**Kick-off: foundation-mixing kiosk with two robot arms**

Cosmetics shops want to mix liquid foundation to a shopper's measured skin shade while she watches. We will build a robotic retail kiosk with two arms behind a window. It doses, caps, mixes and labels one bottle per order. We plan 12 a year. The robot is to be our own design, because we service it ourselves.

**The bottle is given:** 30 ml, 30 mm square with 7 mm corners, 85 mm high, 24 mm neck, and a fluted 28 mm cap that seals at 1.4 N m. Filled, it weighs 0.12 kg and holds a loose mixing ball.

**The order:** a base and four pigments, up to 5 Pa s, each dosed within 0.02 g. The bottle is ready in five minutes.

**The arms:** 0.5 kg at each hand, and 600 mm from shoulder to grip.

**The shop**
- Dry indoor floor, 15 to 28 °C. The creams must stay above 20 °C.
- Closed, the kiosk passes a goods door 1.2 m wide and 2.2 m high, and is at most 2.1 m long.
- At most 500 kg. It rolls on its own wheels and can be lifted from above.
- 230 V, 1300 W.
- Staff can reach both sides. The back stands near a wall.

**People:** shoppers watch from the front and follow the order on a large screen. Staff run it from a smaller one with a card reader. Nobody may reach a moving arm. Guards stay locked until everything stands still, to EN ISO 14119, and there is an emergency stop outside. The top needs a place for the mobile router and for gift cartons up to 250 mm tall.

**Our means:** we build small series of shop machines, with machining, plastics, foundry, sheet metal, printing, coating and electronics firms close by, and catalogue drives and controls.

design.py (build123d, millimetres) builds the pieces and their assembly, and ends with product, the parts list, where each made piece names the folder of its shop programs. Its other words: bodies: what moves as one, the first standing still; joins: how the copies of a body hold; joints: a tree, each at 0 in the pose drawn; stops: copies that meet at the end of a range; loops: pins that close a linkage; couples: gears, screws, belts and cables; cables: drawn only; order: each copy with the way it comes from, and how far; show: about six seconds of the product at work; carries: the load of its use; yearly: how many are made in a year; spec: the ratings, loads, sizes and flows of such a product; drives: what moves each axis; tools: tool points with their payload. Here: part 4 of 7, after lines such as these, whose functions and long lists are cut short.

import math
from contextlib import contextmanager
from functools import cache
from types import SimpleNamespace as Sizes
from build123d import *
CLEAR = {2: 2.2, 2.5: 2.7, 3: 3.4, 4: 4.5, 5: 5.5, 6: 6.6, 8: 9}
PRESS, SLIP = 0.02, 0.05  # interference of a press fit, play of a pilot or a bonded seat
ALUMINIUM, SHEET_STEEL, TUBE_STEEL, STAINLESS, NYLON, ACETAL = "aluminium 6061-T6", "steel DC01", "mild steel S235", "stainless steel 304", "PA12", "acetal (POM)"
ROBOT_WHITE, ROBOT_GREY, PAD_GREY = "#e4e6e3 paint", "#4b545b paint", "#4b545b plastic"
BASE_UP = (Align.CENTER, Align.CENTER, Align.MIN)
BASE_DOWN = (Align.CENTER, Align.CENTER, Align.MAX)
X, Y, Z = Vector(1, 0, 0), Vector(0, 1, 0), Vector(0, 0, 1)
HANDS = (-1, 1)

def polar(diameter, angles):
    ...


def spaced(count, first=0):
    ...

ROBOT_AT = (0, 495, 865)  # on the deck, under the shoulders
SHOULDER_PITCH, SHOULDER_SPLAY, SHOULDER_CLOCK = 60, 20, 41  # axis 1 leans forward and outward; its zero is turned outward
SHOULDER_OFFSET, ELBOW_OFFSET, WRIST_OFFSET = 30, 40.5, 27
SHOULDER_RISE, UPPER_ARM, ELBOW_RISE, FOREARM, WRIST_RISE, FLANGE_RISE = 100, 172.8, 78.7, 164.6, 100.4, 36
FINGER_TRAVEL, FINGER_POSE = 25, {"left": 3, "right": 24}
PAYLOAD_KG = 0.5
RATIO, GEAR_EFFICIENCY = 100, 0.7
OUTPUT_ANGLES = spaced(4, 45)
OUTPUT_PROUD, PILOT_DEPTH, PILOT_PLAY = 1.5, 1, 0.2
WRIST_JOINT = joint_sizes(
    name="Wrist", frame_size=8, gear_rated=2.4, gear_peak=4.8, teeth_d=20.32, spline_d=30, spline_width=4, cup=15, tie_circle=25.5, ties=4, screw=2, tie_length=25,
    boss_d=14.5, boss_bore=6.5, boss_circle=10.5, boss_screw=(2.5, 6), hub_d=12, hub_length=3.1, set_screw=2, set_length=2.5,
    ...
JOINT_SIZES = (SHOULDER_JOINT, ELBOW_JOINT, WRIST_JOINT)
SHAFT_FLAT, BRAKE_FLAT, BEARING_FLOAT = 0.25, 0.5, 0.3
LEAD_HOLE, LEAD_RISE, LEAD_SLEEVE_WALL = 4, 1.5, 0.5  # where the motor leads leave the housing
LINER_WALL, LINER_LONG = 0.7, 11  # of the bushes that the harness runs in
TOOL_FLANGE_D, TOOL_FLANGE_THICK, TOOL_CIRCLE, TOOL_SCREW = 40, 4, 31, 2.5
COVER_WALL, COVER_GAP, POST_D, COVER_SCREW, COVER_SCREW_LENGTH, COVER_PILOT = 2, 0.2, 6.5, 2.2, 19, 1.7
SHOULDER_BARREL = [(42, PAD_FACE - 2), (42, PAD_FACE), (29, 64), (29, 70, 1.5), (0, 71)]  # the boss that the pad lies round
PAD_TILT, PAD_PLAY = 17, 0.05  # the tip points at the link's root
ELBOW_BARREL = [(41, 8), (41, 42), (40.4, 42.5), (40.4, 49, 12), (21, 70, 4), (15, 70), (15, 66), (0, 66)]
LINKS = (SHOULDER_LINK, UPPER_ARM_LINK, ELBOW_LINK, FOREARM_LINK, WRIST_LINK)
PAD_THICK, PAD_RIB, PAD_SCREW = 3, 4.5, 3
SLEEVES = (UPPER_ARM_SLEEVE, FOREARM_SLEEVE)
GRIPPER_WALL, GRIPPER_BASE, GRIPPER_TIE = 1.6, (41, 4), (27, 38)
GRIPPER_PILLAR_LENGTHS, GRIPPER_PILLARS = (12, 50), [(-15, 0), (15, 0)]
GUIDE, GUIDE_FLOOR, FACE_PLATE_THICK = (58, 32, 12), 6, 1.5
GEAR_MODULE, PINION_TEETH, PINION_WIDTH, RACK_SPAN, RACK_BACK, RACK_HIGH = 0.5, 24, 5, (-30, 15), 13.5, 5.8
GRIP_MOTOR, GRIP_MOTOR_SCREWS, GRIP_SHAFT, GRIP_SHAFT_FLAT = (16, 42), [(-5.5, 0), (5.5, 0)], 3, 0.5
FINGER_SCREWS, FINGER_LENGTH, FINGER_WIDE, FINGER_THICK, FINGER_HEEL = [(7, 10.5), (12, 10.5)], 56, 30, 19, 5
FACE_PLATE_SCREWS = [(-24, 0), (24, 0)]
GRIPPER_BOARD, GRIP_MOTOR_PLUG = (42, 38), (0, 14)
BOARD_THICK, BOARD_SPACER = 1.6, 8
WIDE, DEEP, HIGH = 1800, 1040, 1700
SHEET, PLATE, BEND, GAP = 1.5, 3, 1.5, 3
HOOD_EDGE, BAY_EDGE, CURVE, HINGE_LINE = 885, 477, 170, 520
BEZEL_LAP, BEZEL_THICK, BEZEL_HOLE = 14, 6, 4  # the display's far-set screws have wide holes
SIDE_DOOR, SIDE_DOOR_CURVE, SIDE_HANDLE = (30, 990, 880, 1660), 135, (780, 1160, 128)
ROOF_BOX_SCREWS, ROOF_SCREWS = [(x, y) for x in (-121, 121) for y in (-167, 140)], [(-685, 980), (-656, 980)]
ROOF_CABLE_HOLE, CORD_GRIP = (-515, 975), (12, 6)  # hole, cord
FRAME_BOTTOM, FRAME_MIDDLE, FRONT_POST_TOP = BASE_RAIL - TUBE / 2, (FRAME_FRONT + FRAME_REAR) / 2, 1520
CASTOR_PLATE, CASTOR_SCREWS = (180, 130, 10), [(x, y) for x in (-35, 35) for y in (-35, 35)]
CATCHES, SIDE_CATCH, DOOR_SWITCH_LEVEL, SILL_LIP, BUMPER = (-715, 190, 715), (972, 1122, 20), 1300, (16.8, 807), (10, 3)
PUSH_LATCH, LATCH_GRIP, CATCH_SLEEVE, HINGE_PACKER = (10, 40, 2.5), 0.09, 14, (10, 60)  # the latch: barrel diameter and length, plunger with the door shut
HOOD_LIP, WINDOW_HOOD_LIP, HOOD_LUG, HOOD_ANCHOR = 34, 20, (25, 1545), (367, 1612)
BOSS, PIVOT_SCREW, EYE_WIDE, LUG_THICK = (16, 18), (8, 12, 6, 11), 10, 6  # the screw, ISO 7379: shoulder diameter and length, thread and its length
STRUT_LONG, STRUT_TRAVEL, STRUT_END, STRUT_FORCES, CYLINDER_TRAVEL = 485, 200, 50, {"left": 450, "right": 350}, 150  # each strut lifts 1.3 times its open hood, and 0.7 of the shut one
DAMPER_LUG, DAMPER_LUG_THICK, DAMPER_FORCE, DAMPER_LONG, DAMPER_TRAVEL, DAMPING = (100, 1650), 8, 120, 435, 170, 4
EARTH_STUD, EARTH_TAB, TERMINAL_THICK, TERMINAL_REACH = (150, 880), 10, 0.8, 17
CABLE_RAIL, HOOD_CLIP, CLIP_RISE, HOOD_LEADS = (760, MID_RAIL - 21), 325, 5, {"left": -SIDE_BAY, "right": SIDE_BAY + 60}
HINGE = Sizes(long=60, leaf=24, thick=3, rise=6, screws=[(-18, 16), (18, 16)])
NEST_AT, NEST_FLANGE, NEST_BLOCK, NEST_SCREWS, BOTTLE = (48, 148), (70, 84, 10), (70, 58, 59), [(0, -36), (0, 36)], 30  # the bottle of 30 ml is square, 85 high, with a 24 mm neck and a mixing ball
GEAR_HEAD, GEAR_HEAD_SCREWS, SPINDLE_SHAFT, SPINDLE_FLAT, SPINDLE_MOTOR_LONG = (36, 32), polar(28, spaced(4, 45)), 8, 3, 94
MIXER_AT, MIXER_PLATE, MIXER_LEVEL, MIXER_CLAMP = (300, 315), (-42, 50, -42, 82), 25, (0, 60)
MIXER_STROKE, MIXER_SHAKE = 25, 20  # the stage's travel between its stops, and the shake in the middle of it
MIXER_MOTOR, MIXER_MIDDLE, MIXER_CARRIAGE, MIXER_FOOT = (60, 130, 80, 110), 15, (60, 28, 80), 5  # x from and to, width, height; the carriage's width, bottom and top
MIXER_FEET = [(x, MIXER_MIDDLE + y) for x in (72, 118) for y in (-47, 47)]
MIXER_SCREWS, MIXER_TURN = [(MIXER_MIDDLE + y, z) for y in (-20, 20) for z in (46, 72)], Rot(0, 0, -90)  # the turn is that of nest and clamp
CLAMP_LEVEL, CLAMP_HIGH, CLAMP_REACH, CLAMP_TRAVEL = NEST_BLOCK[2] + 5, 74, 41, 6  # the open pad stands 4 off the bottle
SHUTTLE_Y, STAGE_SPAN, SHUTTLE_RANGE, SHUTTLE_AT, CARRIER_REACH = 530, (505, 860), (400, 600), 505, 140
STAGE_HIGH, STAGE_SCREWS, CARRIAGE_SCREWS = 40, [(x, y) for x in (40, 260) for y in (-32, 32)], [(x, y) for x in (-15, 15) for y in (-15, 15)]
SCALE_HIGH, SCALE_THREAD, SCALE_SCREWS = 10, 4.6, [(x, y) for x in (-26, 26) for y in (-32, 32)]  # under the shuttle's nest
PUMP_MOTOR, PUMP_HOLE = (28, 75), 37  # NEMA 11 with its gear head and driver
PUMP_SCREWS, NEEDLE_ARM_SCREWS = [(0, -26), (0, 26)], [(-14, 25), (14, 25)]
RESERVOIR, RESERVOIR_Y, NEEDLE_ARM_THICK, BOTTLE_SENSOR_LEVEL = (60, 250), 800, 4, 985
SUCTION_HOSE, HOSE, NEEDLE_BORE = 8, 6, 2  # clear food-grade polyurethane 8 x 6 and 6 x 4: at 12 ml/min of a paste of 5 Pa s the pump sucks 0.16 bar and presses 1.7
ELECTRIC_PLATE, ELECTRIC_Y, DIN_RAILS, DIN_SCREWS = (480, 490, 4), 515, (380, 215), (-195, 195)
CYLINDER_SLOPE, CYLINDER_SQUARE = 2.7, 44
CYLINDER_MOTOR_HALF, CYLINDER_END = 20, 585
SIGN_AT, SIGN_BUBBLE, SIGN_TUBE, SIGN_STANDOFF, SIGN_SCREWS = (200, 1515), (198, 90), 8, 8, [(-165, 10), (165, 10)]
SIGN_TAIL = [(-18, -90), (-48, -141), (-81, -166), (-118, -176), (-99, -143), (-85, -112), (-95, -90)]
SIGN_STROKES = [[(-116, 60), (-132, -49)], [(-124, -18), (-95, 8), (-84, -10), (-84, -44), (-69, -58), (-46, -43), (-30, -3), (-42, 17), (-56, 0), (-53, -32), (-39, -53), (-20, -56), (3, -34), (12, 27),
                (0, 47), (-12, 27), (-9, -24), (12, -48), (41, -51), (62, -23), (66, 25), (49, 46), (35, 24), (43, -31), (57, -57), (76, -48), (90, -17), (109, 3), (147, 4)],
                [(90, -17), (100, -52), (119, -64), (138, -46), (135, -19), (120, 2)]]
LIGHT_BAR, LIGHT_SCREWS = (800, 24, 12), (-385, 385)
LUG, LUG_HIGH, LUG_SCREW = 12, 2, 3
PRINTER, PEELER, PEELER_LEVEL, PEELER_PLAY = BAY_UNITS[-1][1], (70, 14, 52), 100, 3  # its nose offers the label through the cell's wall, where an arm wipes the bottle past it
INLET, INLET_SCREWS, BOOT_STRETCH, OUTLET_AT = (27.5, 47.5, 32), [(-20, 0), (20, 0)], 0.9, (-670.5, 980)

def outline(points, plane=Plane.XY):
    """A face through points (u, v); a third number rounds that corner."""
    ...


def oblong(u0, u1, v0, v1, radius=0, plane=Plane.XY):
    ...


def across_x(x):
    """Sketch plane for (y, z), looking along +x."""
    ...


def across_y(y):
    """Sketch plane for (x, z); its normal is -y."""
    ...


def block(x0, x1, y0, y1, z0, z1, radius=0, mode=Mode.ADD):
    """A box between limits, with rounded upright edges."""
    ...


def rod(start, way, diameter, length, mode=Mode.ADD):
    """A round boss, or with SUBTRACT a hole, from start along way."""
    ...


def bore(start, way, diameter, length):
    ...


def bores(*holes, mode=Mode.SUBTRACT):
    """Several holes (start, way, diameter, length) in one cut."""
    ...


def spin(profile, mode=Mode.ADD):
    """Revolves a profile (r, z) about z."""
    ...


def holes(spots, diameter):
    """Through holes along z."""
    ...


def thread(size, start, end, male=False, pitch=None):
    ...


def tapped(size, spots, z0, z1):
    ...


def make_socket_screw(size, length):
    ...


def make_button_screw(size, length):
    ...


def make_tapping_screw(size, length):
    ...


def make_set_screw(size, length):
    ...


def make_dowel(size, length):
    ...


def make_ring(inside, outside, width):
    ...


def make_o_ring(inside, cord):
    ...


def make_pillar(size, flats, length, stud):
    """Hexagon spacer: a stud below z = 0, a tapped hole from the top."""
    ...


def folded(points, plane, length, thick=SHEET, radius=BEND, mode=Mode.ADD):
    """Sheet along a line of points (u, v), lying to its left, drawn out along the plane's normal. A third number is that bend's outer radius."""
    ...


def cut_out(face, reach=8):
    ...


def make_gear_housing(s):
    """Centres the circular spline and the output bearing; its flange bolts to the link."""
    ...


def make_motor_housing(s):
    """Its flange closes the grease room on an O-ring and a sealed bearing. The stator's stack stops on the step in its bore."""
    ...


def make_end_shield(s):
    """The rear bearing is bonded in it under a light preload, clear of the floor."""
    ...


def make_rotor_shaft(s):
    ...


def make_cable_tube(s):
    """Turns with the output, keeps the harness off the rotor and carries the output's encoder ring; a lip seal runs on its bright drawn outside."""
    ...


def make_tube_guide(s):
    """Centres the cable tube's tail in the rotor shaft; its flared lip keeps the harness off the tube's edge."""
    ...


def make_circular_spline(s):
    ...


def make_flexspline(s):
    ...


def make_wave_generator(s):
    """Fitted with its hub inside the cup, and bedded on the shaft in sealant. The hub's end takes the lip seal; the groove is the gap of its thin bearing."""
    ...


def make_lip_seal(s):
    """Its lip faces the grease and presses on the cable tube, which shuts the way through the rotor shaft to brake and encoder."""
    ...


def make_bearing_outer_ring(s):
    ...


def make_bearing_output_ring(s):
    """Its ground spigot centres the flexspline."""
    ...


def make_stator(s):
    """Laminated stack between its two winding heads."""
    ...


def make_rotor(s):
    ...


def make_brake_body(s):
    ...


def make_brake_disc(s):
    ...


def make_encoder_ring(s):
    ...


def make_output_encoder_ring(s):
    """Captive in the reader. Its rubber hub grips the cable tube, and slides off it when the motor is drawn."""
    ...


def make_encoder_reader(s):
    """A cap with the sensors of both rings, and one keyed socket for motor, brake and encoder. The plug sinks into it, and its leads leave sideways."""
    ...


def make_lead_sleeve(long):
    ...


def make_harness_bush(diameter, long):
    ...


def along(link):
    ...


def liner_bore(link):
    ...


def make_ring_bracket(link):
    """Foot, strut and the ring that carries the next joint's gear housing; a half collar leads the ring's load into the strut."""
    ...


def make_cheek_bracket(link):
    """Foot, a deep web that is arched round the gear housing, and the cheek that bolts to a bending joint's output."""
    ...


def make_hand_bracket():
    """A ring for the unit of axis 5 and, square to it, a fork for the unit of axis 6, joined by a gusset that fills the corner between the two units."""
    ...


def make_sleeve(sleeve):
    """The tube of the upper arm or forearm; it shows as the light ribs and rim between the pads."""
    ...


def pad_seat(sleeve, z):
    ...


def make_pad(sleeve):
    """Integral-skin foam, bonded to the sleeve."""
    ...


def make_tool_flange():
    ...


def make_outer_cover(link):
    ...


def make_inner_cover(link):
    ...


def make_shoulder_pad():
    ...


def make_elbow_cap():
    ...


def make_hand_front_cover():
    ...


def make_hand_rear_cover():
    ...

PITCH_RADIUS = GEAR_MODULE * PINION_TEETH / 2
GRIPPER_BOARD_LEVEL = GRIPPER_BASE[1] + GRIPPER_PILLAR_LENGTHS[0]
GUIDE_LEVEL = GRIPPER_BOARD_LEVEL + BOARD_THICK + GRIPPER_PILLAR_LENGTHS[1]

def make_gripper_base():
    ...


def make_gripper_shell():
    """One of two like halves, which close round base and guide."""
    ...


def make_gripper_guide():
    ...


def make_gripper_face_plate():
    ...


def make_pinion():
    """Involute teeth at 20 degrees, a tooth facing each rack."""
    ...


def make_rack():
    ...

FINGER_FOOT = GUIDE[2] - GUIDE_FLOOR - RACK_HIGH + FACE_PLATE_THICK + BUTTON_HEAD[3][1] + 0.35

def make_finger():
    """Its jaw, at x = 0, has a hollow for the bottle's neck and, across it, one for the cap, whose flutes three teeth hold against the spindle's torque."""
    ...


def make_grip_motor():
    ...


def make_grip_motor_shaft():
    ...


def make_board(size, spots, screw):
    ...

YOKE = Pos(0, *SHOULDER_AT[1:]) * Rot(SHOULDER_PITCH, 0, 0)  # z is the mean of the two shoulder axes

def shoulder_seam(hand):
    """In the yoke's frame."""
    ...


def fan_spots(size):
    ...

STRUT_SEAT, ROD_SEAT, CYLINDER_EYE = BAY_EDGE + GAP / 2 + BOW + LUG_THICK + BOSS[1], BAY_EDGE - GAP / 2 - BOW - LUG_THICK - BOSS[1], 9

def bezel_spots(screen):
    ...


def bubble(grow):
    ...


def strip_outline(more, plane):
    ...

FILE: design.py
def make_push_latch():
    """Latched in; the door is pressed 1.8 to let the plunger out."""
    diameter, long, out = PUSH_LATCH
    with BuildPart() as latch:
        spin([(0, -long), (diameter / 2, -long), (diameter / 2, 0), (6.25, 0), (6.25, 0.6), (3.25, 0.6), (3.25, out), (0, out)])
    return latch.part


def make_earth_tab():
    with BuildPart() as tab:
        block(-14, 14, -7, 7, 0, TERMINAL_THICK)
        block(-3.15, 3.15, -TERMINAL_THICK / 2, TERMINAL_THICK / 2, 0, EARTH_TAB)
    return tab.part


def make_earth_stud():
    """From the top of the sheet; its head stands 0.4 proud of the underside"""
    with BuildPart() as stud:
        spin([(0, -SHEET - 0.4), (3.25, -SHEET - 0.4), (3.25, -SHEET), (2.5, -SHEET), (2.5, 15 - SHEET), (0, 15 - SHEET)])
    return stud.part


def make_cable_clip():
    """The cable runs along y."""
    with BuildPart() as clip:
        block(-10, 10, -10, 10, 0, 1.8, 2)
        rod((0, -3, CLIP_RISE), Y, 8.6, 6)
        bore((0, -3, CLIP_RISE), Y, 6, 6)
    return clip.part


def make_cord_grip():
    hole, cord = CORD_GRIP
    with BuildPart() as grip:
        spin([(cord / 2, -9.6), (hole / 2, -9.6), (hole / 2, 0), (7.5, 0), (7.5, 6.4, 2), (cord / 2, 6.4)])
    return grip.part


def make_shaker_body():
    """Magnet, guide, encoder and driver in one case. The carriage's tongue runs in its slot, and rests at the lower end."""
    (x0, x1, wide, high), (_, low, top) = MIXER_MOTOR, MIXER_CARRIAGE
    with BuildPart() as body:
        block(x0, x1, MIXER_MIDDLE - wide / 2 - 14, MIXER_MIDDLE + wide / 2 + 14, 0, MIXER_FOOT, 4)
        block(x0, x1, MIXER_MIDDLE - wide / 2, MIXER_MIDDLE + wide / 2, 0, high, 4)
        for start, end, half in ((0, 6, 10), (5, 13, 20)):
            block(x0 + start, x0 + end, MIXER_MIDDLE - half - SLIP, MIXER_MIDDLE + half + SLIP, low, top + MIXER_STROKE, mode=Mode.SUBTRACT)
        holes(MIXER_FEET, CLEAR[4])
    return body.part


def make_shaker_carriage():
    (wide, low, top), face, x0 = MIXER_CARRIAGE, MIXER_PLATE[1], MIXER_MOTOR[0]
    with BuildPart() as carriage:
        for start, end, half in ((face, x0 - 1, wide / 2), (x0 - 1, x0 + 6, 10), (x0 + 5 + SLIP, x0 + 13 - SLIP, 20)):
            block(start, end, MIXER_MIDDLE - half, MIXER_MIDDLE + half, low, top)
        bores(*[((face, *spot), X, 4, 8.5) for spot in MIXER_SCREWS])
    return carriage.part


def make_weigh_module():
    """Base, beam and platform, with the slit between them."""
    long, wide, _ = NEST_FLANGE
    with BuildPart() as module:
        block(-long / 2, long / 2, -wide / 2, wide / 2, 0, SCALE_HIGH, 6)
        block(-long / 2, long / 2 - 15, -wide / 2, wide / 2, SCALE_THREAD, SCALE_HIGH - SCALE_THREAD, mode=Mode.SUBTRACT)
        bores(*[((*spot, 0), Z, 3, SCALE_THREAD) for spot in SCALE_SCREWS], *[((*spot, SCALE_HIGH), -Z, 3, SCALE_THREAD) for spot in NEST_SCREWS])
    return module.part


def make_clamp_body():
    with BuildPart() as body:
        block(-20, 20, -32, 32, 0, LUG_HIGH, 8)
        block(-20, 20, -15, 15, 0, CLAMP_HIGH, 3)
        bore((-12, 0, CLAMP_LEVEL), X, 6.1, 32)
        bore((-12, 0, CLAMP_LEVEL), X, 10.1, CLAMP_TRAVEL + 4)
        holes(PUMP_SCREWS, CLEAR[LUG_SCREW])
    return body.part


def make_clamp_ram():
    with BuildPart() as ram:
        rod((-12, 0, CLAMP_LEVEL), X, 10, 4)
        rod((-12, 0, CLAMP_LEVEL), X, 6, CLAMP_REACH + 10)
        block(CLAMP_REACH - 4, CLAMP_REACH, -8, 8, CLAMP_LEVEL - 3.5, CLAMP_LEVEL + 3.5)
    return ram.part


def make_bumper():
    with BuildPart() as bumper:
        Cone(0.42 * BUMPER[0], BUMPER[0] / 2, BUMPER[1], align=BASE_DOWN)
    return bumper.part


def make_cable_bush(diameter, long):
    with BuildPart() as bush:
        spin([(diameter / 2 - 2, -long), (diameter / 2, -long), (diameter / 2, 0), (diameter / 2 + 2.5, 0), (diameter / 2 + 2.5, 2, 1), (diameter / 2 - 2, 2, 1)])
    return bush.part


def make_cable_strip():
    with BuildPart() as strip:
        extrude(strip_outline(0, Plane.XY), 5, dir=-Z)
        extrude(strip_outline(2.5, Plane.XY), 2, dir=Z)
        cut_out(strip_outline(-3, Plane.XY))
    return strip.part


def make_bow_handle():
    half = SIDE_HANDLE[2] / 2
    with BuildPart() as handle:
        with BuildLine(Plane.YZ) as path:
            FilletPolyline((-half, 0), (-half, 20), (half, 20), (half, 0), radius=8)
        with BuildSketch(Plane((0, -half, 0))):
            Circle(4)
        sweep(path=path.line)
        for hand in HANDS:
            bore((0, hand * half, 0), Z, 4, 10)
    return handle.part


def make_eye_bolt():
    """DIN 580 M12."""
    with BuildPart() as bolt:
        spin([(0, -20.5), (5, -20.5), (6, -19.5), (6, 0), (15, 0), (15, 4.5), (3.5, 10), (0, 10)])
        with Locations(Location((0, 0, 26), (90, 0, 0))):
            Torus(21, 6)
    return bolt.part


def make_castor_top():
    with BuildPart() as top:
        block(-45, 45, -45, 45, -4, 0, 6)
        rod((0, 0, -4), -Z, 56, 10)
        holes(CASTOR_SCREWS, CLEAR[8])
    return top.part


def make_castor_body():
    """It stands on its pad, with the wheel lifted clear."""
    floor = CASTOR_PLATE[2] - FRAME_BOTTOM
    with BuildPart() as body:
        extrude(outline([(-36, -14.1, 6), (30, -14.1, 8), (62, -50, 10), (56, -82, 8), (-48, -74, 6)], across_y(0)), 24, both=True)
        rod((40, -15, floor + 40), Y, 63, 30)
        with Locations((-22, 0, floor)):
            Cone(28, 22, 14, align=BASE_UP)
            Cylinder(9, 45, align=BASE_UP)
    return body.part


def eye(centre, diameter):
    rod(centre - X * EYE_WIDE / 2, X, diameter, EYE_WIDE)
    bore(centre - X * EYE_WIDE, X, PIVOT_SCREW[0] + 0.1, 2 * EYE_WIDE)


def hood_angle(strut):
    """At the hinge, between anchor and lug, when these are so far apart."""
    a, b = (math.dist((HINGE_LINE, HIGH + HINGE.rise), spot) for spot in (HOOD_LUG, HOOD_ANCHOR))
    return math.degrees(math.acos((a * a + b * b - strut * strut) / (2 * a * b)))


STRUT_SHUT = math.dist(HOOD_LUG, HOOD_ANCHOR)
STRUT_STROKE, HOOD_OPEN = STRUT_LONG - STRUT_SHUT, round(hood_angle(STRUT_LONG) - hood_angle(STRUT_SHUT), 2)
HOOD_AXIS, DAMPER_SHUT = Vector(HINGE_LINE, HIGH + HINGE.rise), math.dist(DAMPER_LUG, HOOD_ANCHOR)
DAMPER_STROKE = ((Vector(DAMPER_LUG) - HOOD_AXIS).rotate(Axis.Z, -HOOD_OPEN) + HOOD_AXIS - Vector(HOOD_ANCHOR)).length - DAMPER_SHUT


def make_strut_tube(travel):
    """Along y from its eye; the piston stops at the gland."""
    gland = travel + STRUT_END
    with BuildPart() as tube:
        rod((0, 6, 0), Y, 8, 16)
        rod((0, 20, 0), Y, 18, gland - 8)
        bore((0, 40, 0), Y, 15.2, gland - 40)
        bore((0, 40, 0), Y, 8.1, gland)
        eye(Vector(), 16)
    return tube.part


def make_strut_rod(travel, long, shut):
    face = travel + STRUT_END - (long - shut)
    with BuildPart() as piston:
        rod((0, face, 0), -Y, 15, 10)
        rod((0, face, 0), Y, 8, shut - face - 6)
        eye(Y * shut, 16)
    return piston.part


CYLINDER = Pos(0, *HOOD_LUG) * Rot(CYLINDER_SLOPE, 0, 0)
CYLINDER_PIVOT = (CYLINDER.inverse() * Pos(CYLINDER_EYE, *HOOD_ANCHOR)).position
CYLINDER_STROKE, CYLINDER_GLAND = math.sqrt(STRUT_LONG ** 2 - CYLINDER_PIVOT.Z ** 2) - CYLINDER_PIVOT.Y, 90


def make_cylinder_barrel():
    half = CYLINDER_SQUARE / 2
    with BuildPart() as barrel:
        extrude(oblong(-half, half, -half, half, 4, across_y(380)), 320)
        for turn in spaced(4):
            with Locations(Rot(0, turn, 0)), Locations(*[(x, 225, half) for x in (-11, 0, 11)]):
                Box(4, 270, 6, mode=Mode.SUBTRACT)
        for y in (75, 368):  # seams of the end caps
            extrude(oblong(-half - 1, half + 1, -half - 1, half + 1, 0, across_y(y)) - oblong(0.8 - half, half - 0.8, 0.8 - half, half - 0.8, 3.2, across_y(y)), 1, mode=Mode.SUBTRACT)
        block(CYLINDER_PIVOT.X - EYE_WIDE / 2, CYLINDER_PIVOT.X + EYE_WIDE / 2, CYLINDER_PIVOT.Y - 13, CYLINDER_PIVOT.Y + 13, half - 4, CYLINDER_PIVOT.Z)
        eye(CYLINDER_PIVOT, 26)
        bore((0, 60, 0), Y, 16.1, 290)
        bore((0, CYLINDER_GLAND, 0), Y, 24.2, CYLINDER_TRAVEL + 15)
    return barrel.part


def make_cylinder_coupling():
    half = CYLINDER_SQUARE / 2
    with BuildPart() as housing:
        for y in (392, 485):
            extrude(oblong(-half, half, -half, half, 4, across_y(y)), 12)
        rod((0, 380, 0), Y, 40, 105)
        bore((-half, 420, 0), X, 18, 6)
        bores(*[((x, y, z), way, 5.5, 3) for x, z in polar(50, spaced(4, 45)) for y, way in ((392, Y), (473, -Y))], mode=Mode.ADD)  # screw heads
    return housing.part


def make_cylinder_motor():
    half = CYLINDER_MOTOR_HALF
    with BuildPart() as motor:
        extrude(oblong(-half, half, -half, half, 5, across_y(CYLINDER_END)), 100)
        block(-9, 9, 545, 575, half, half + 10, 2)
    return motor.part


def make_cylinder_rod():
    with BuildPart() as ram:
        rod((0, 8, 0), Y, 9.8, 25)
        rod((0, 30, 0), Y, 16, 300)
        rod((0, CYLINDER_GLAND + CYLINDER_STROKE, 0), Y, 24, 15)
        eye(Vector(), 22)
    return ram.part


def make_screen_case(screen):
    x, y = screen.wide / 2, screen.high / 2
    with BuildPart() as case:
        block(-x, x, -y, y, 0, BEZEL_THICK, 3)
        block(BEZEL_LAP - x, x - BEZEL_LAP, BEZEL_LAP - y, y - BEZEL_LAP, -screen.deep, 0, 4)
        block(-screen.screen[0] / 2, screen.screen[0] / 2, -screen.screen[1] / 2, screen.screen[1] / 2, BEZEL_THICK - 2, BEZEL_THICK, mode=Mode.SUBTRACT)
        for spot in bezel_spots(screen):
            bore((*spot, 0), Z, 3, BEZEL_THICK - 1)
    return case.part


def make_screen_glass(screen):
    with BuildPart() as glass, Locations((0, 0, BEZEL_THICK - 2)):
        Box(*screen.screen, 1.5, align=BASE_UP)
    return glass.part


def make_lugged_unit(each):
    long, wide, high = each.size
    with BuildPart() as case:
        block(-long / 2, long / 2, -wide / 2, wide / 2, 0, high, 3)
        block(-long / 2 - LUG, long / 2 + LUG, -LUG, LUG, 0, LUG_HIGH, 3)
        holes(each.spots, CLEAR[LUG_SCREW])
        with Locations((-long / 8, 0, high)), GridLocations(long / 10, 0, 6, 1):  # cooling slots
            Box(long / 25, 0.6 * wide, 3, mode=Mode.SUBTRACT)
        if each is PRINTER:
            half, thick, end = PEELER[0] / 2, PEELER[1] / 2, -wide / 2 - PEELER[2]
            block(-half, half, end, 0, PEELER_LEVEL - thick, PEELER_LEVEL + thick, 2)
            block(4 - half, half - 4, end, -wide / 2, PEELER_LEVEL - 1, PEELER_LEVEL + 1, mode=Mode.SUBTRACT)
    return case.part


def make_din_rail():
    with BuildPart() as rail:
        folded([(-17.5, 6.5), (-13.5, 6.5), (-13.5, 0), (13.5, 0), (13.5, 6.5), (17.5, 6.5)], across_x(-205), 410, 1, 0.5)  # EN 60715, 35 x 7.5
        holes([(x, 0) for x in DIN_SCREWS], CLEAR[4])
    return rail.part


def make_din_module(size):
    """Two springy hooks on its back catch behind the rail's lips."""
    wide, high, deep = size
    with BuildPart() as module:
        block(-wide / 2, wide / 2, -high / 2, high / 2, 7.5, 0.7 * deep)
        block(-wide / 2, wide / 2, -0.3 * high, 0.3 * high, 7.5, deep + 4)
        for hand in HANDS:
            block(-wide, wide, *sorted((hand * 16.5, hand * 20.5)), 0, 24, mode=Mode.SUBTRACT)
            hook = [(17.5, 25), (17.5, 6.5), (16.9, 6.5), (17.5, 4), (18.9, 4), (18.9, 25)]
            extrude(outline([(hand * y, z) for y, z in hook], across_x(0)), wide / 2, both=True)
    return module.part


def make_fan(size, deep):
    """Frame, hub and seven blades as one; it blows along z."""
    with BuildPart() as fan:
        block(-size / 2, size / 2, -size / 2, size / 2, 0, deep, 4)
        bore((0, 0, 0), Z, size - 4, deep)
        rod((0, 0, 0), Z, 0.4 * size, deep)
        with Locations((0, 0, 1.5)):
            Box(size - 2, 3, 3)
        with Locations((0, 0, deep / 2 + 1)), PolarLocations(0.3 * size, 7), Locations(Rot(35, 0, 0)):
            Box(0.27 * size, 0.2 * size, 1)
        holes(fan_spots(size), 4)
    return fan.part


def make_inlet():
    wide, high, deep = INLET
    with BuildPart() as inlet:
        block(-15.5, 15.5, -high / 2 - 2, high / 2 + 2, 0, 3, 2)
        block(-25, 25, -5, 5, 0, 3, 4.5)
        block(0.2 - wide / 2, wide / 2 - 0.2, 0.2 - high / 2, high / 2 - 0.2, -deep, 0, 2)
        block(-12, 12, -21, -5, -14, 3, 2, Mode.SUBTRACT)  # IEC 60320 C14
        block(-9, 9, 7, 20, 3, 7, 1)
        holes(INLET_SCREWS, CLEAR[3])
    return inlet.part


def make_inlet_boot():
    """In the inlet's frame."""
    wide, high, deep = INLET[0] / 2 - 0.2 - BOOT_STRETCH, INLET[1] / 2 - 0.2 - BOOT_STRETCH, INLET[2]
    with BuildPart() as boot:
        block(-wide - 2.5, wide + 2.5, -high - 2.5, high + 2.5, -deep - 22, 16 - deep, 4.5)
        rod((0, 0, -deep - 22), -Z, 15, 12)
        block(-wide, wide, -high, high, -deep - 20.5, 0, 2, Mode.SUBTRACT)
        holes([(0, 0)], 11.5)
    return boot.part


def make_network_outlet():
    with BuildPart() as outlet:
        block(-25, 25, -14, 14, -30, 0, 2)
        for x, _ in ROOF_SCREWS:
            bore((x - OUTLET_AT[0], 0, 0), -Z, 4, 10)
    return outlet.part


def make_light_bar():
    long, wide, high = LIGHT_BAR
    with BuildPart() as bar:
        block(-long / 2, long / 2, -wide / 2, wide / 2, 0, LUG_HIGH)
        extrude(outline([(-wide / 2, 0), (wide / 2, 0), (wide / 2, high, 6), (-wide / 2, high, 6)], across_x(0)), long / 2 - 25, both=True)
        holes([(x, 0) for x in LIGHT_SCREWS], CLEAR[4])
    return bar.part


def neon(points):
    """A length of flexible light tube through points, as short faces end to end."""
    way = Edge.make_spline([Vector(*p) for p in points])
    count, faces = 10 * math.ceil(way.length / 45), []
    sides = [[way.position_at(k / count) + way.tangent_at(k / count).cross(Z) * (hand * SIGN_TUBE / 2) for k in range(count + 1)] for hand in HANDS]
    for k in range(0, count, 10):
        left, right = (side[k:k + 11] for side in sides)
        faces.append(Face(Wire([Edge.make_spline(left), Edge.make_line(left[-1], right[-1]), Edge.make_spline(right[::-1]), Edge.make_line(right[0], left[0])])))
    return faces


def make_sign_rim():
    x0, x1 = SIGN_TAIL[-1][0], SIGN_TAIL[0][0]
    with BuildPart() as rim:
        extrude(bubble(SIGN_TUBE / 2), 12)
        extrude(bubble(-SIGN_TUBE / 2), 12, mode=Mode.SUBTRACT)
        block(x0, x1, -2 * SIGN_BUBBLE[1], 0, 0, 12, mode=Mode.SUBTRACT)
        for side in (SIGN_TAIL[:4], SIGN_TAIL[3:]):
            extrude(neon(side), 12, dir=Z)
    return rim.part


def make_sign_scroll():
    with BuildPart() as scroll:
        for stroke in SIGN_STROKES:
            extrude(neon(stroke), 12, dir=Z)
    return scroll.part


def make_stepper():
    """NEMA 17 behind its gear head, with encoder and driver on the back."""
    diameter, long = GEAR_HEAD
    with BuildPart() as motor:
        block(-21, 21, -21, 21, -SPINDLE_MOTOR_LONG, -long, 5)
        rod((0, 0, 0), -Z, diameter, long)
        rod((0, 0, 0), Z, 22, 2)
        bore((0, 0, -6), Z, SPINDLE_SHAFT + 0.1, 8)
        for spot in GEAR_HEAD_SCREWS:
            bore((*spot, 0), -Z, 3, 5.5)
    return motor.part


def make_stepper_shaft():
    with BuildPart() as shaft:
        rod((0, 0, -5.8), Z, SPINDLE_SHAFT - PRESS, 29.8)
        block(SPINDLE_FLAT, SPINDLE_SHAFT, -SPINDLE_SHAFT, SPINDLE_SHAFT, 6, 24, mode=Mode.SUBTRACT)
    return shaft.part


def make_stage_base():
    long = STAGE_SPAN[1] - STAGE_SPAN[0]
    with BuildPart() as base:
        block(0, long - 50, -38, 38, 0, LUG_HIGH)
        block(0, long - 50, -20, 20, 0, 14)
        block(0, 8, -20, 20, 0, STAGE_HIGH - 4)
        block(long - 85, long, -21, 21, 0, STAGE_HIGH - 1)
        rod((0, 0, 26), X, 8, long - 50)
        block(long - 89, long - 85, -18, -8, 18, 26)  # home switch
        holes(STAGE_SCREWS, CLEAR[LUG_SCREW])
    return base.part


def make_stage_carriage():
    with BuildPart() as carriage:
        block(-25, 25, -25, 25, 7, STAGE_HIGH)
        block(-25, 25, -20.05, 20.05, 0, 14.05, mode=Mode.SUBTRACT)
        bore((-25, 0, 26), X, 8.1, 50)
        for spot in CARRIAGE_SCREWS:
            bore((*spot, STAGE_HIGH), -Z, 4, 8)
    return carriage.part

def make_pump():
    half, long = PUMP_MOTOR[0] / 2, PUMP_MOTOR[1]
    with BuildPart() as pump:
        block(-20, 20, -32, 32, 0, LUG_HIGH, 8)
        rod((0, 0, 0), Z, 40, 26)
        block(-half, half, -half, half, -long, 0, 5)
        for x, hose in ((-8, HOSE), (8, SUCTION_HOSE)):
            rod((x, 0, 18), -Y, hose, 28)
        holes(PUMP_SCREWS, CLEAR[LUG_SCREW])
    return pump.part


def make_needle():
    r, hub = NEEDLE_BORE / 2, -NEEDLE_ARM_THICK
    with BuildPart() as needle:
        spin([(r, -40), (r + 0.25, -40), (r + 0.25, hub), (2, hub), (2, 0), (3.2, 0), (3.2, 5), (2.3, 5), (2.3, 13), (r, 13)])
    return needle.part


def make_reservoir():
    r, high = RESERVOIR[0] / 2, RESERVOIR[1]
    with BuildPart() as bottle:
        spin([(0, 0), (r, 0, 4), (r, high - 45, 10), (18, high - 22), (21, high - 22), (21, high, 2), (SUCTION_HOSE / 2, high), (SUCTION_HOSE / 2, high - 24), (17, high - 24), (r - 1.2, high - 46, 9), (r - 1.2, 1.5, 3), (0, 1.5)])
    return bottle.part


# ---------------------------------------------------------------- the parts list, and the means to place and order it

PIECES, SHAPES, PLACES, BODIES = {}, {}, {}, {"frame": []}
JOINS, JOINTS, STOPS, LOOPS, COUPLES, DRIVES, TOOLS, CABLES = [], [], [], [], [], [], [], []
STEPS = [[]]


def made(name, make, material, finish, *sizes, **more):
    PIECES[name] = {"folder": name.lower().replace(" ", "_"), "material": material, "finish": finish, **more}
    SHAPES[name] = (make, sizes)


def bought(name, what, make, *sizes, **more):
    PIECES[name] = {"bought": what, **more}
    SHAPES[name] = (make, sizes)


def copies(name):
    make, sizes = SHAPES[name]
    shape = make(*sizes)
    return [place * shape for place in PLACES[name]]


def point(frame, *local):
    return [round(v, 4) for v in (frame * Pos(*local)).position]


def heading(frame, way):
    return [round(v, 6) for v in ((frame * Pos(way)).position - frame.position).normalized()]


def facing(at, way, x_dir=None):
    """The place whose z points along way."""
    return Location(Plane(at, x_dir=x_dir, z_dir=way))


def put(name, place=Location(), body="frame"):
    PLACES.setdefault(name, []).append(place)
    copy = f"{name}-{len(PLACES[name])}"
    BODIES.setdefault(body, []).append(copy)
    return copy


def step(names, way=None, travel=60):
    """way: the direction it comes from, or a tuple of straight moves from its place outward."""
    route = {"path": [[round(v, 4) for v in move] for move in way]} if isinstance(way, tuple) else {"from": list(Z if way is None else way), "travel": travel}
    STEPS[-1].append({"put": names, **(route if STEPS[-1] else {})})


def fit(name, place=Location(), body="frame", way=None, travel=60, **joins):
    """Places a copy, brings it in from way, and joins it: weld=[copies], press=copy."""
    copy = put(name, place, body)
    step([copy], way, travel)
    for kind, others in joins.items():
        JOINS.extend([copy, other, kind] for other in ([others] if isinstance(others, str) else others))
    return copy


@contextmanager
def group(name, way, travel):
    """What is fitted inside is built aside, then brought in as one."""
    STEPS.append([])
    yield
    steps = STEPS.pop()
    STEPS[0].append({"group": name, "steps": steps})
    step(["@" + name], way, travel)


SCREW_KINDS = {"socket": ("Socket screw", "ISO4762 M", make_socket_screw), "button": ("Button screw", "ISO7380 M", make_button_screw),
               "tapping": ("Tapping screw", "TAPPING ", make_tapping_screw), "set": ("Set screw", "ISO4026 M", make_set_screw)}


def screws(size, length, frame, spots, level=0, body="frame", kind="socket", then=()):
    """Screws whose heads bear on z = level of the frame, driven from its +z. then: their further way out."""
    title, standard, make = SCREW_KINDS[kind]
    name = f"{title} {size:g}x{length:g}"
    bought(name, f"{standard}{size:g}x{length:g}", make, size, length)
    names = [put(name, frame * Pos(*spot, level), body) for spot in spots]
    step(names, (Vector(heading(frame, Z)) * (length + 2), *then) if then else heading(frame, Z), length + 2)
    return names


def pillars(size, flats, length, stud, frame, spots, level=0, body="frame"):
    name = f"Spacer {size:g}x{length:g}"
    bought(name, f"hexagon standoff M{size:g} x {length:g}, male-female", make_pillar, size, flats, length, stud, material="brass", finish="nickel",
           threads=[thread(size, (0, 0, 0), (0, 0, -stud), True), thread(size, (0, 0, length), (0, 0, length - min(length - 1, 3 * size)))])
    step([put(name, frame * Pos(*spot, level), body) for spot in spots], heading(frame, Z), stud + 2)


def joint(name, kind, on, moves, frame, way=Z, **more):
    JOINTS.append({"name": name, "type": kind, "on": on, "moves": moves, "at": point(frame, 0, 0, 0), "axis": heading(frame, way), **more})


def corners(body, frame, *places):
    """Corners of a cable's way that move with a body."""
    return [(body, (frame * Pos(place)).position) for place in places]


def cable(diameter, way, finish="black rubber"):
    """Lays a cable round corners: (body, place), or a place on the frame."""
    way = [corner if isinstance(corner[0], str) else ("frame", Vector(corner)) for corner in way]
    legs = [b - a for (_, a), (_, b) in zip(way, way[1:])]
    need = [0, *(math.tan(math.radians(a.get_angle(b)) / 2) for a, b in zip(legs, legs[1:])), 0]
    room = [0.98 * leg.length / max(a + b, 1e-6) for leg, a, b in zip(legs, need, need[1:])]
    marks = [(*way[0], legs[0])]
    for k, (body, place) in enumerate(way[1:-1], 1):
        cut = need[k] * min(4.5 * diameter, room[k - 1], room[k])
        marks += [(body, place - legs[k - 1].normalized() * cut, legs[k - 1]), (body, place + legs[k].normalized() * cut, legs[k])] if cut > 0.2 else [(body, place, legs[k])]
    marks.append((*way[-1], legs[-1]))
    marks = marks[:1] + [mark for last, mark in zip(marks, marks[1:]) if (mark[1] - last[1]).length > 0.8 or mark is marks[-1]]
    CABLES.append({"d": diameter, "finish": finish, "through": [[body, [round(v, 2) for v in place], [round(v, 4) for v in leg.normalized()]] for body, place, leg in marks]})


# ---------------------------------------------------------------- robot: parts list

for s in JOINT_SIZES:
    reducer = f"short-cup through-bore reducer set {s.frame_size} (strain wave), {RATIO} to 1, {s.gear_rated} N m"
    rollers = f"crossed roller output bearing for strain wave set {s.frame_size}, {s.tube[0]} x {s.bearing_d} x {s.bearing_width}, sealed"
    motor = f"frameless servo motor {s.stator_d} x {s.stator_length}, 48 V, {s.motor_rated} N m, {s.motor_amps} A peak"
    brake = f"slim spring-applied brake {s.brake_torque} N m, 24 V, {s.brake_d} x {s.brake_length}"
    encoder = f"dual hollow-shaft magnetic encoder {s.brake_d} for motor and output, 5 V, absolute 17 bit, {s.socket[0]}-way socket 3 A"
    made(f"{s.name} gear housing", make_gear_housing, ALUMINIUM, "aluminium", s)
    made(f"{s.name} motor housing", make_motor_housing, ALUMINIUM, "aluminium", s)
    made(f"{s.name} end shield", make_end_shield, ALUMINIUM, "aluminium", s)
    made(f"{s.name} rotor shaft", make_rotor_shaft, "stainless steel 303", "stainless steel", s)
    made(f"{s.name} cable tube", make_cable_tube, STAINLESS, "stainless steel", s)
    bought(f"{s.name} circular spline", reducer, make_circular_spline, s, material="cast iron", finish="grey steel", grams=s.grams.spline)
    bought(f"{s.name} flexspline", reducer, make_flexspline, s, material="alloy steel", finish="bright steel", grams=s.grams.cup)
    bought(f"{s.name} wave generator", reducer, make_wave_generator, s, material="bearing steel", finish="bright steel", grams=s.grams.plug,
           threads=[thread(s.set_screw, (s.plug_bore / 2, 0, s.hub_length / 2), (s.hub_d / 2, 0, s.hub_length / 2))])
    bought(f"{s.name} bearing outer ring", rollers, make_bearing_outer_ring, s, material="bearing steel", finish="ground steel", grams=s.grams.outer,
           threads=tapped(s.screw, s.tie_spots, s.cup, s.face - OUTPUT_PROUD))
    bought(f"{s.name} bearing output ring", rollers, make_bearing_output_ring, s, material="bearing steel", finish="ground steel", grams=s.grams.inner,
           threads=tapped(s.boss_screw[0], s.boss_spots, s.cup, s.face) + tapped(s.output_screw, s.output_spots, s.face, s.cup))
    bought(f"{s.name} stator", motor, make_stator, s, material="laminated steel", finish="copper", grams=s.grams.stator)
    bought(f"{s.name} rotor", motor, make_rotor, s, material="steel and neodymium", finish="nickel", grams=s.grams.rotor)
    bought(f"{s.name} encoder reader", encoder, make_encoder_reader, s, material="PBT", finish="#1f6b3a plastic", grams=round(s.brake_d / 6))
    bought(f"{s.name} encoder ring", encoder, make_encoder_ring, s, material="steel and ferrite", finish="black plastic", grams=round(s.plug_bore / 9, 1))
    bought(f"{s.name} output encoder ring", encoder, make_output_encoder_ring, s, material="rubber-bonded ferrite", finish="black plastic", grams=1)
    made(f"Tube guide {s.way}", make_tube_guide, ACETAL, "white plastic", s)
    bought(f"{s.name} O ring", "ORING {}x{}".format(*s.o_ring), make_o_ring, *s.o_ring, material="rubber NBR", finish="black rubber")
    bought(f"Lip seal {s.tube[0]}", "single-lip shaft sealing ring {} x {} x {}, NBR".format(s.tube[0], *s.seal), make_lip_seal, s, material="rubber NBR", finish="black rubber")
    if s.brake_length:
        bought(f"{s.name} brake", brake, make_brake_body, s, material="steel", finish="blackened steel", grams=s.grams.brake)
        bought(f"{s.name} brake disc", brake, make_brake_disc, s, material="steel", finish="grey steel", grams=s.grams.disc)
    inside, outside, width = s.ball
    ball = {12: "sealed deep groove ball bearing 6801-2RS, 12 x 21 x 5", 8: "sealed deep groove ball bearing MR148-2RS, 8 x 14 x 4"}[inside]
    race = inside + 0.32 * (outside - inside)
    bought(f"Rotor bearing {inside} inner ring", ball, make_ring, inside, race, width, material="bearing steel", finish="ground steel")
    bought(f"Rotor bearing {inside} outer ring", ball, make_ring, race + 0.2, outside, width, material="bearing steel", finish="ground steel")
    bought(f"Dowel {s.dowel}", f"ISO2338 {s.dowel}x{2 * s.dowel + 2}", make_dowel, s.dowel, 2 * s.dowel + 2)
for link in LINKS:
    made(f"{link.name} bracket", make_ring_bracket if hasattr(link, "ring") else make_cheek_bracket, ALUMINIUM, "aluminium", link)
    made(f"{link.name} outer cover", make_outer_cover, NYLON, link.finish, link)
    made(f"{link.name} inner cover", make_inner_cover, NYLON, link.finish, link)
for sleeve in SLEEVES:
    made(f"{sleeve.name} sleeve", make_sleeve, ALUMINIUM, ROBOT_WHITE, sleeve)
    made(f"{sleeve.name} pad", make_pad, "foam", PAD_GREY, sleeve)
made("Shoulder pad", make_shoulder_pad, "foam", PAD_GREY)
made("Elbow cap", make_elbow_cap, NYLON, "#8d969b paint")
made("Hand bracket", make_hand_bracket, ALUMINIUM, "aluminium")
made("Hand front cover", make_hand_front_cover, NYLON, ROBOT_GREY)
made("Hand rear cover", make_hand_rear_cover, NYLON, ROBOT_GREY)
made("Tool flange", make_tool_flange, ALUMINIUM, "aluminium")
made("Gripper base", make_gripper_base, ALUMINIUM, "aluminium")
made("Gripper shell", make_gripper_shell, NYLON, ROBOT_WHITE)
made("Gripper guide", make_gripper_guide, ALUMINIUM, "aluminium")
made("Gripper face plate", make_gripper_face_plate, STAINLESS, "stainless steel")
made("Gripper pinion", make_pinion, "stainless steel 303", "stainless steel")
made("Gripper rack", make_rack, "brass C360", "brass")
made("Finger", make_finger, NYLON, "white plastic")
made("Gripper board", make_board, "FR4", "#1f6b3a plastic", GRIPPER_BOARD, GRIPPER_PILLARS, 3)
GRIP_MOTOR_NAME = "planetary gear motor 16 mm with encoder, 24 V, 40 rpm, 0.4 N m"  # 33 N on each rack, 24 N at a finger
bought("Gripper motor", GRIP_MOTOR_NAME, make_grip_motor, material="steel", finish="zinc steel", grams=42, threads=tapped(2, GRIP_MOTOR_SCREWS, 0, -4))
bought("Gripper motor shaft", GRIP_MOTOR_NAME, make_grip_motor_shaft, material="steel", finish="bright steel", grams=1)

# ---------------------------------------------------------------- robot: joints and arms

ROBOT = Pos(ROBOT_AT)
FLIP = Rot(180, 0, 0)


def shoulder(side):
    return ROBOT * YOKE * shoulder_seam(1 if side == "left" else -1)


def arm_frames(side, pose):
    """The frame of each link, from the shoulder to the tool flange."""
    hand = 1 if side == "left" else -1
    q1, q2, q7, q3, q4, q5, q6 = pose
    frame, frames = shoulder(side) * Rot(0, 0, 90 - hand * SHOULDER_CLOCK), []
    for move in (Rot(0, 0, q1), Pos(SHOULDER_OFFSET, 0, SHOULDER_RISE) * Rot(0, -q2, 0), Pos(-SHOULDER_OFFSET, 0, UPPER_ARM) * Rot(0, 0, 180 + q7),
                 Pos(ELBOW_OFFSET, 0, ELBOW_RISE) * Rot(0, 90 + q3, 0), Pos(-ELBOW_OFFSET, 0, FOREARM) * Rot(0, 0, q4),
                 Pos(WRIST_OFFSET, 0, WRIST_RISE) * Rot(0, q5, 0), Pos(-WRIST_OFFSET, 0, FLANGE_RISE) * Rot(0, 0, q6)):
        frame = frame * move
        frames.append(frame)
    return frames


def fit_joint_unit(s, axis, case_face, output_face, case, output):
    """Builds motor and gear aside and bolts the unit to the link that carries its case. Both frames lie on the output face, z outward.

    What is glued is a slip fit with retaining compound; a motor is changed as a whole, by its tie screws.
    The lead is plugged in on its service loop before the unit goes into its link.
    """
    fixed, turning, rotor = case_face * Pos(0, 0, -s.face), output_face * Pos(0, 0, -s.face), f"{axis} rotor"
    out, back, reach = heading(fixed, Z), heading(fixed, -Z), s.face - s.back + 5

    def rotor_bearing(level, way):
        place = fixed * Pos(0, 0, level - s.ball[2])
        rings = [put(f"Rotor bearing {s.ball[0]} outer ring", place, case), put(f"Rotor bearing {s.ball[0]} inner ring", place, rotor)]
        step(rings, way, 35)
        return rings

    def pair(first, second, *more):
        names = [put(f"{s.name} {first}", fixed, case), put(f"{s.name} {second}", fixed, rotor), *more]
        step(names, back, 22)
        JOINS.append([names[1], shaft, "glue"])
        return names

    with group(f"{axis} unit", out, reach):
        fit(f"{s.name} gear housing", fixed, case)
        with group(f"{axis} output", out, 35):
            rings = [put(f"{s.name} bearing outer ring", fixed, case), put(f"{s.name} bearing output ring", turning, output)]
            step(rings)
            cup = fit(f"{s.name} flexspline", turning, output, back, 10)
            for spots in (s.boss_spots[::2], s.boss_spots[1::2]):  # tightened crosswise
                screws(*s.boss_screw, turning * FLIP, spots, -s.boss_top, output)
            fit(f"Dowel {s.dowel}", turning * Pos(*s.dowel_spot, s.face - s.dowel - 2), output, out, 10, press=rings[1])
        fit(f"{s.name} circular spline", fixed, case, back, 15)
        with group(f"{axis} motor", back, 25):
            housing = fit(f"{s.name} motor housing", fixed, case)
            wall, exit_hole = (s.motor_d - s.stator_d) / 2, fixed * facing((s.motor_d / 2 + SLIP, 0, s.stator_back + LEAD_RISE), X)
            bought(f"{s.name} lead sleeve", f"nylon tube 4 x 0.5, cut {wall:g} mm long", make_lead_sleeve, wall, material="PA6", finish="white plastic")
            fit(f"{s.name} lead sleeve", exit_hole, case, heading(exit_hole, Z), 5, glue=housing)
            front = rotor_bearing(s.front_bearing, back)
            stator = fit(f"{s.name} stator", fixed, case, back, 30, glue=housing)
            with group(f"{axis} shaft", back, 50):
                shaft = fit(f"{s.name} rotor shaft", fixed, rotor)
                magnets = fit(f"{s.name} rotor", fixed, rotor, back, 50, glue=shaft)
            rear = rotor_bearing(s.rear_bearing, back)
            shield = fit(f"{s.name} end shield", fixed, case, back, 30, glue=housing)
            JOINS.extend([[front[0], housing, "glue"], [front[1], shaft, "press"], [rear[1], shaft, "press"], [rear[0], shield, "glue"]])
            if s.brake_length:
                pair("brake", "brake disc")
            reader, _, output_track = pair("encoder reader", "encoder ring", put(f"{s.name} output encoder ring", turning, output))
            fit(f"Tube guide {s.way}", fixed * Pos(0, 0, s.back), case, back, 5, press=reader)
            if s.brake_length:
                screws(2, 20, fixed * FLIP, s.brake_spots, -s.back, case)
            else:
                JOINS.append([reader, shield, "glue"])
            plug = fit(f"{s.name} wave generator", fixed, rotor, out, 15)
            screws(s.set_screw, s.set_length, fixed * facing((0, 0, s.hub_length / 2), X), [(0, 0)], s.plug_bore / 2 - SHAFT_FLAT + s.set_length, rotor, "set")
            fit(f"Lip seal {s.tube[0]}", fixed * Pos(0, 0, s.hub_end - s.seal[1]), rotor, out, 15, press=plug)
            fit(f"{s.name} O ring", fixed * Pos(0, 0, -s.spline_width - 0.4 * s.o_ring[1]), case, out, 15)
        screws(s.screw, s.tie_length, fixed * FLIP, s.tie_spots, -s.motor_flange, case)
        fit(f"{s.name} cable tube", turning, output, out, reach, glue=rings[1], press=output_track)
    screws(s.screw, s.mount_length, fixed, s.mount_spots, s.flange[1], case)
    return Sizes(s=s, fixed=fixed, turning=turning, case=case, output=output, rotor=rotor, motor=[stator, magnets], gear=[plug, cup])


def foot_screws(link, frame, body):
    s, top = link.below, link.foot[3]
    screws(s.output_screw, {2: 8, 3: 12, 4: 16}[s.output_screw], frame, s.output_spots, top, body)


def fit_harness_bush(diameter, long, seat, body, bracket):
    name = f"Harness bush {diameter}x{long}"
    bought(name, f"push-in flanged cable bush, nylon, {diameter} mm hole, {long} mm long", make_harness_bush, diameter, long, material="PA6", finish="white plastic")
    fit(name, seat, body, heading(seat, Z), long + 1, press=bracket)


def fit_cheek(link, frame, body):
    """The screws into the bending joint's output, and the bush for the harness between them."""
    s, thick, cheek = link.joint, link.cheek[1], frame * facing((link.offset, 0, link.rise), along(link), X)
    screws(s.output_screw, {2: 8, 3: 12, 4: 16}[s.output_screw], cheek, s.output_spots, link.face + thick, body)
    fit_harness_bush(2 * s.way, thick, cheek * Pos(0, 0, link.face + thick), body, f"{link.name} bracket-{len(PLACES[link.name + ' bracket'])}")


def fit_bracket(link, frame, body):
    """On the roll joint below, with the bushes for the harness in its foot and its strut."""
    bracket, (x, z), top = fit(f"{link.name} bracket", frame, body, heading(frame, Z), 10), link.cable_hole, link.foot[3]
    foot_screws(link, frame, body)
    fit_harness_bush(2 * link.below.way, top, frame * Pos(0, 0, top), body, bracket)
    fit_harness_bush(liner_bore(link), LINER_LONG, frame * facing((x, link.hand * link.strut[1], z), along(link)), body, bracket)


def fit_inner_cover(link, frame, body):
    fit(f"{link.name} inner cover", frame, body, heading(frame, -along(link)), 90)


def fit_outer_cover(link, frame, body):
    way, crown = heading(frame, along(link)), frame * facing((link.offset, 0, link.rise), along(link), X)
    cover = fit(f"{link.name} outer cover", frame, body, way, 62)
    for x, z in link.posts:
        screws(COVER_SCREW, COVER_SCREW_LENGTH, frame * facing((x, 0, z), along(link)), [(0, 0)], link.strut[1] + 2, body, "tapping")
    if link.barrel is SHOULDER_BARREL:
        fit("Shoulder pad", crown * Rot(0, 0, link.hand * (90 + PAD_TILT)), body, way, 22, glue=cover)
    elif link.barrel is ELBOW_BARREL:
        fit("Elbow cap", crown * Pos(0, 0, ELBOW_BARREL[-1][1]), body, way, 6, glue=cover)


@contextmanager
def sleeve_link(sleeve, frame, body, then=(), clear=8):
    """Bracket, sleeve and what is fitted inside are joined aside, then go onto the bending joint. frame: the link's, on that joint's axis. clear: how far off its face they turn in."""
    link = sleeve.link
    base = frame * Pos(-link.offset, 0, link.rise)
    home, below = base * FLIP, link.below
    with group(body, (Vector(heading(home, along(link))) * (link.face + clear), *then), 0):
        tube = fit(f"{sleeve.name} sleeve", base, body)
        fit(f"Dowel {below.dowel}", home * Pos(0, link.hand * below.dowel_spot[1], -below.dowel - 2), body, heading(home, Z), 10, press=tube)
        fit_bracket(link, home, body)
        fit_inner_cover(link, home, body)
        for turn in (0, 180):
            side = base * Rot(0, 0, turn)
            fit(f"{sleeve.name} pad", side, body, heading(side, Y), 45, glue=tube)
            for z in sleeve.screws:
                screws(PAD_SCREW, 6, side * facing((0, 0, z), Y), [(0, 0)], pad_seat(sleeve, z), body, "button")
        yield home
    fit_cheek(link, home, body)
    fit_outer_cover(link, home, body)


def fit_gripper(side, flange, body):
    up, guide = heading(flange, Z), flange * Pos(0, 0, GUIDE_LEVEL)
    opening, pinion_body = FINGER_POSE[side], f"{side} pinion"
    base = fit("Gripper base", flange, body, up, 10)
    screws(TOOL_SCREW, 8, flange, polar(TOOL_CIRCLE, OUTPUT_ANGLES), GRIPPER_BASE[1], body)
    fit_harness_bush(2 * WRIST_JOINT.way, GRIPPER_BASE[1] + TOOL_FLANGE_THICK, flange * Pos(0, 0, GRIPPER_BASE[1]), body, base)
    pillars(3, 5.5, GRIPPER_PILLAR_LENGTHS[0], 4, flange, GRIPPER_PILLARS, GRIPPER_BASE[1], body)
    fit("Gripper board", flange * Pos(0, 0, GRIPPER_BOARD_LEVEL), body, up, 10)
    pillars(3, 5.5, GRIPPER_PILLAR_LENGTHS[1], 6, flange, GRIPPER_PILLARS, GRIPPER_BOARD_LEVEL + BOARD_THICK, body)
    with group(f"{side} gripper drive", up, 52):
        fit("Gripper guide", guide, body)
        turned = guide * Rot(0, 0, -math.degrees(opening / PITCH_RADIUS))
        motor = [put("Gripper motor", guide, body), put("Gripper motor shaft", turned, pinion_body)]
        step(motor, heading(flange, -Z), 15)
        screws(2, 6, guide, GRIP_MOTOR_SCREWS, GUIDE_FLOOR - 2.4, body)
        pinion = fit("Gripper pinion", turned * Pos(0, 0, GUIDE_FLOOR + 0.4), pinion_body, up, 10, glue=motor[1])
    screws(3, 10, guide, GRIPPER_PILLARS, 4, body)
    slides = [guide * Rot(0, 0, turn) * Pos(opening, 0, GUIDE_FLOOR + SLIP) for turn in (0, 180)]
    fingers = [f"{side} fingers", f"{side} second finger"]
    racks = [fit("Gripper rack", slide, finger, up, 10) for slide, finger in zip(slides, fingers)]
    fit("Gripper face plate", guide * Pos(0, 0, GUIDE[2]), body, up, 10)
    screws(3, 10, guide, FACE_PLATE_SCREWS, GUIDE[2] + FACE_PLATE_THICK, body, "button")
    for slide, finger in zip(slides, fingers):
        fit("Finger", slide * Pos(0, 0, RACK_HIGH), finger, up, 10)
        screws(2, 14, slide, FINGER_SCREWS, RACK_HIGH + FINGER_FOOT + FINGER_HEEL, finger)
        joint(finger, "slide", body, finger, slide, X, range=[-opening, FINGER_TRAVEL - opening])
    halves = [flange * Rot(0, 0, turn) for turn in (0, 180)]
    for half in halves:
        fit("Gripper shell", half, body, heading(half, Y), 35)
    for half in halves:
        screws(COVER_SCREW, 9.5, half * facing((GRIPPER_TIE[0], 0, GRIPPER_TIE[1]), Y), [(0, 0)], 2.5, body, "tapping")
    joint(pinion_body, "hinge", body, pinion_body, guide, -Z)
    turn = math.degrees(1 / PITCH_RADIUS)
    COUPLES.extend([{"follows": pinion_body, "drive": fingers[0], "ratio": turn, "between": [pinion, racks[0]]},
                    {"follows": fingers[1], "drive": pinion_body, "ratio": 1 / turn, "between": [racks[1], pinion]}])
    DRIVES.append({"joint": fingers[0], "by": motor, "rated": 20, "peak": 25, "speed": 25})
    TOOLS.append({"on": f"Gripper face plate-{len(PLACES['Gripper face plate'])}", "at": point(flange, 0, 0, 120), "payload_kg": PAYLOAD_KG})
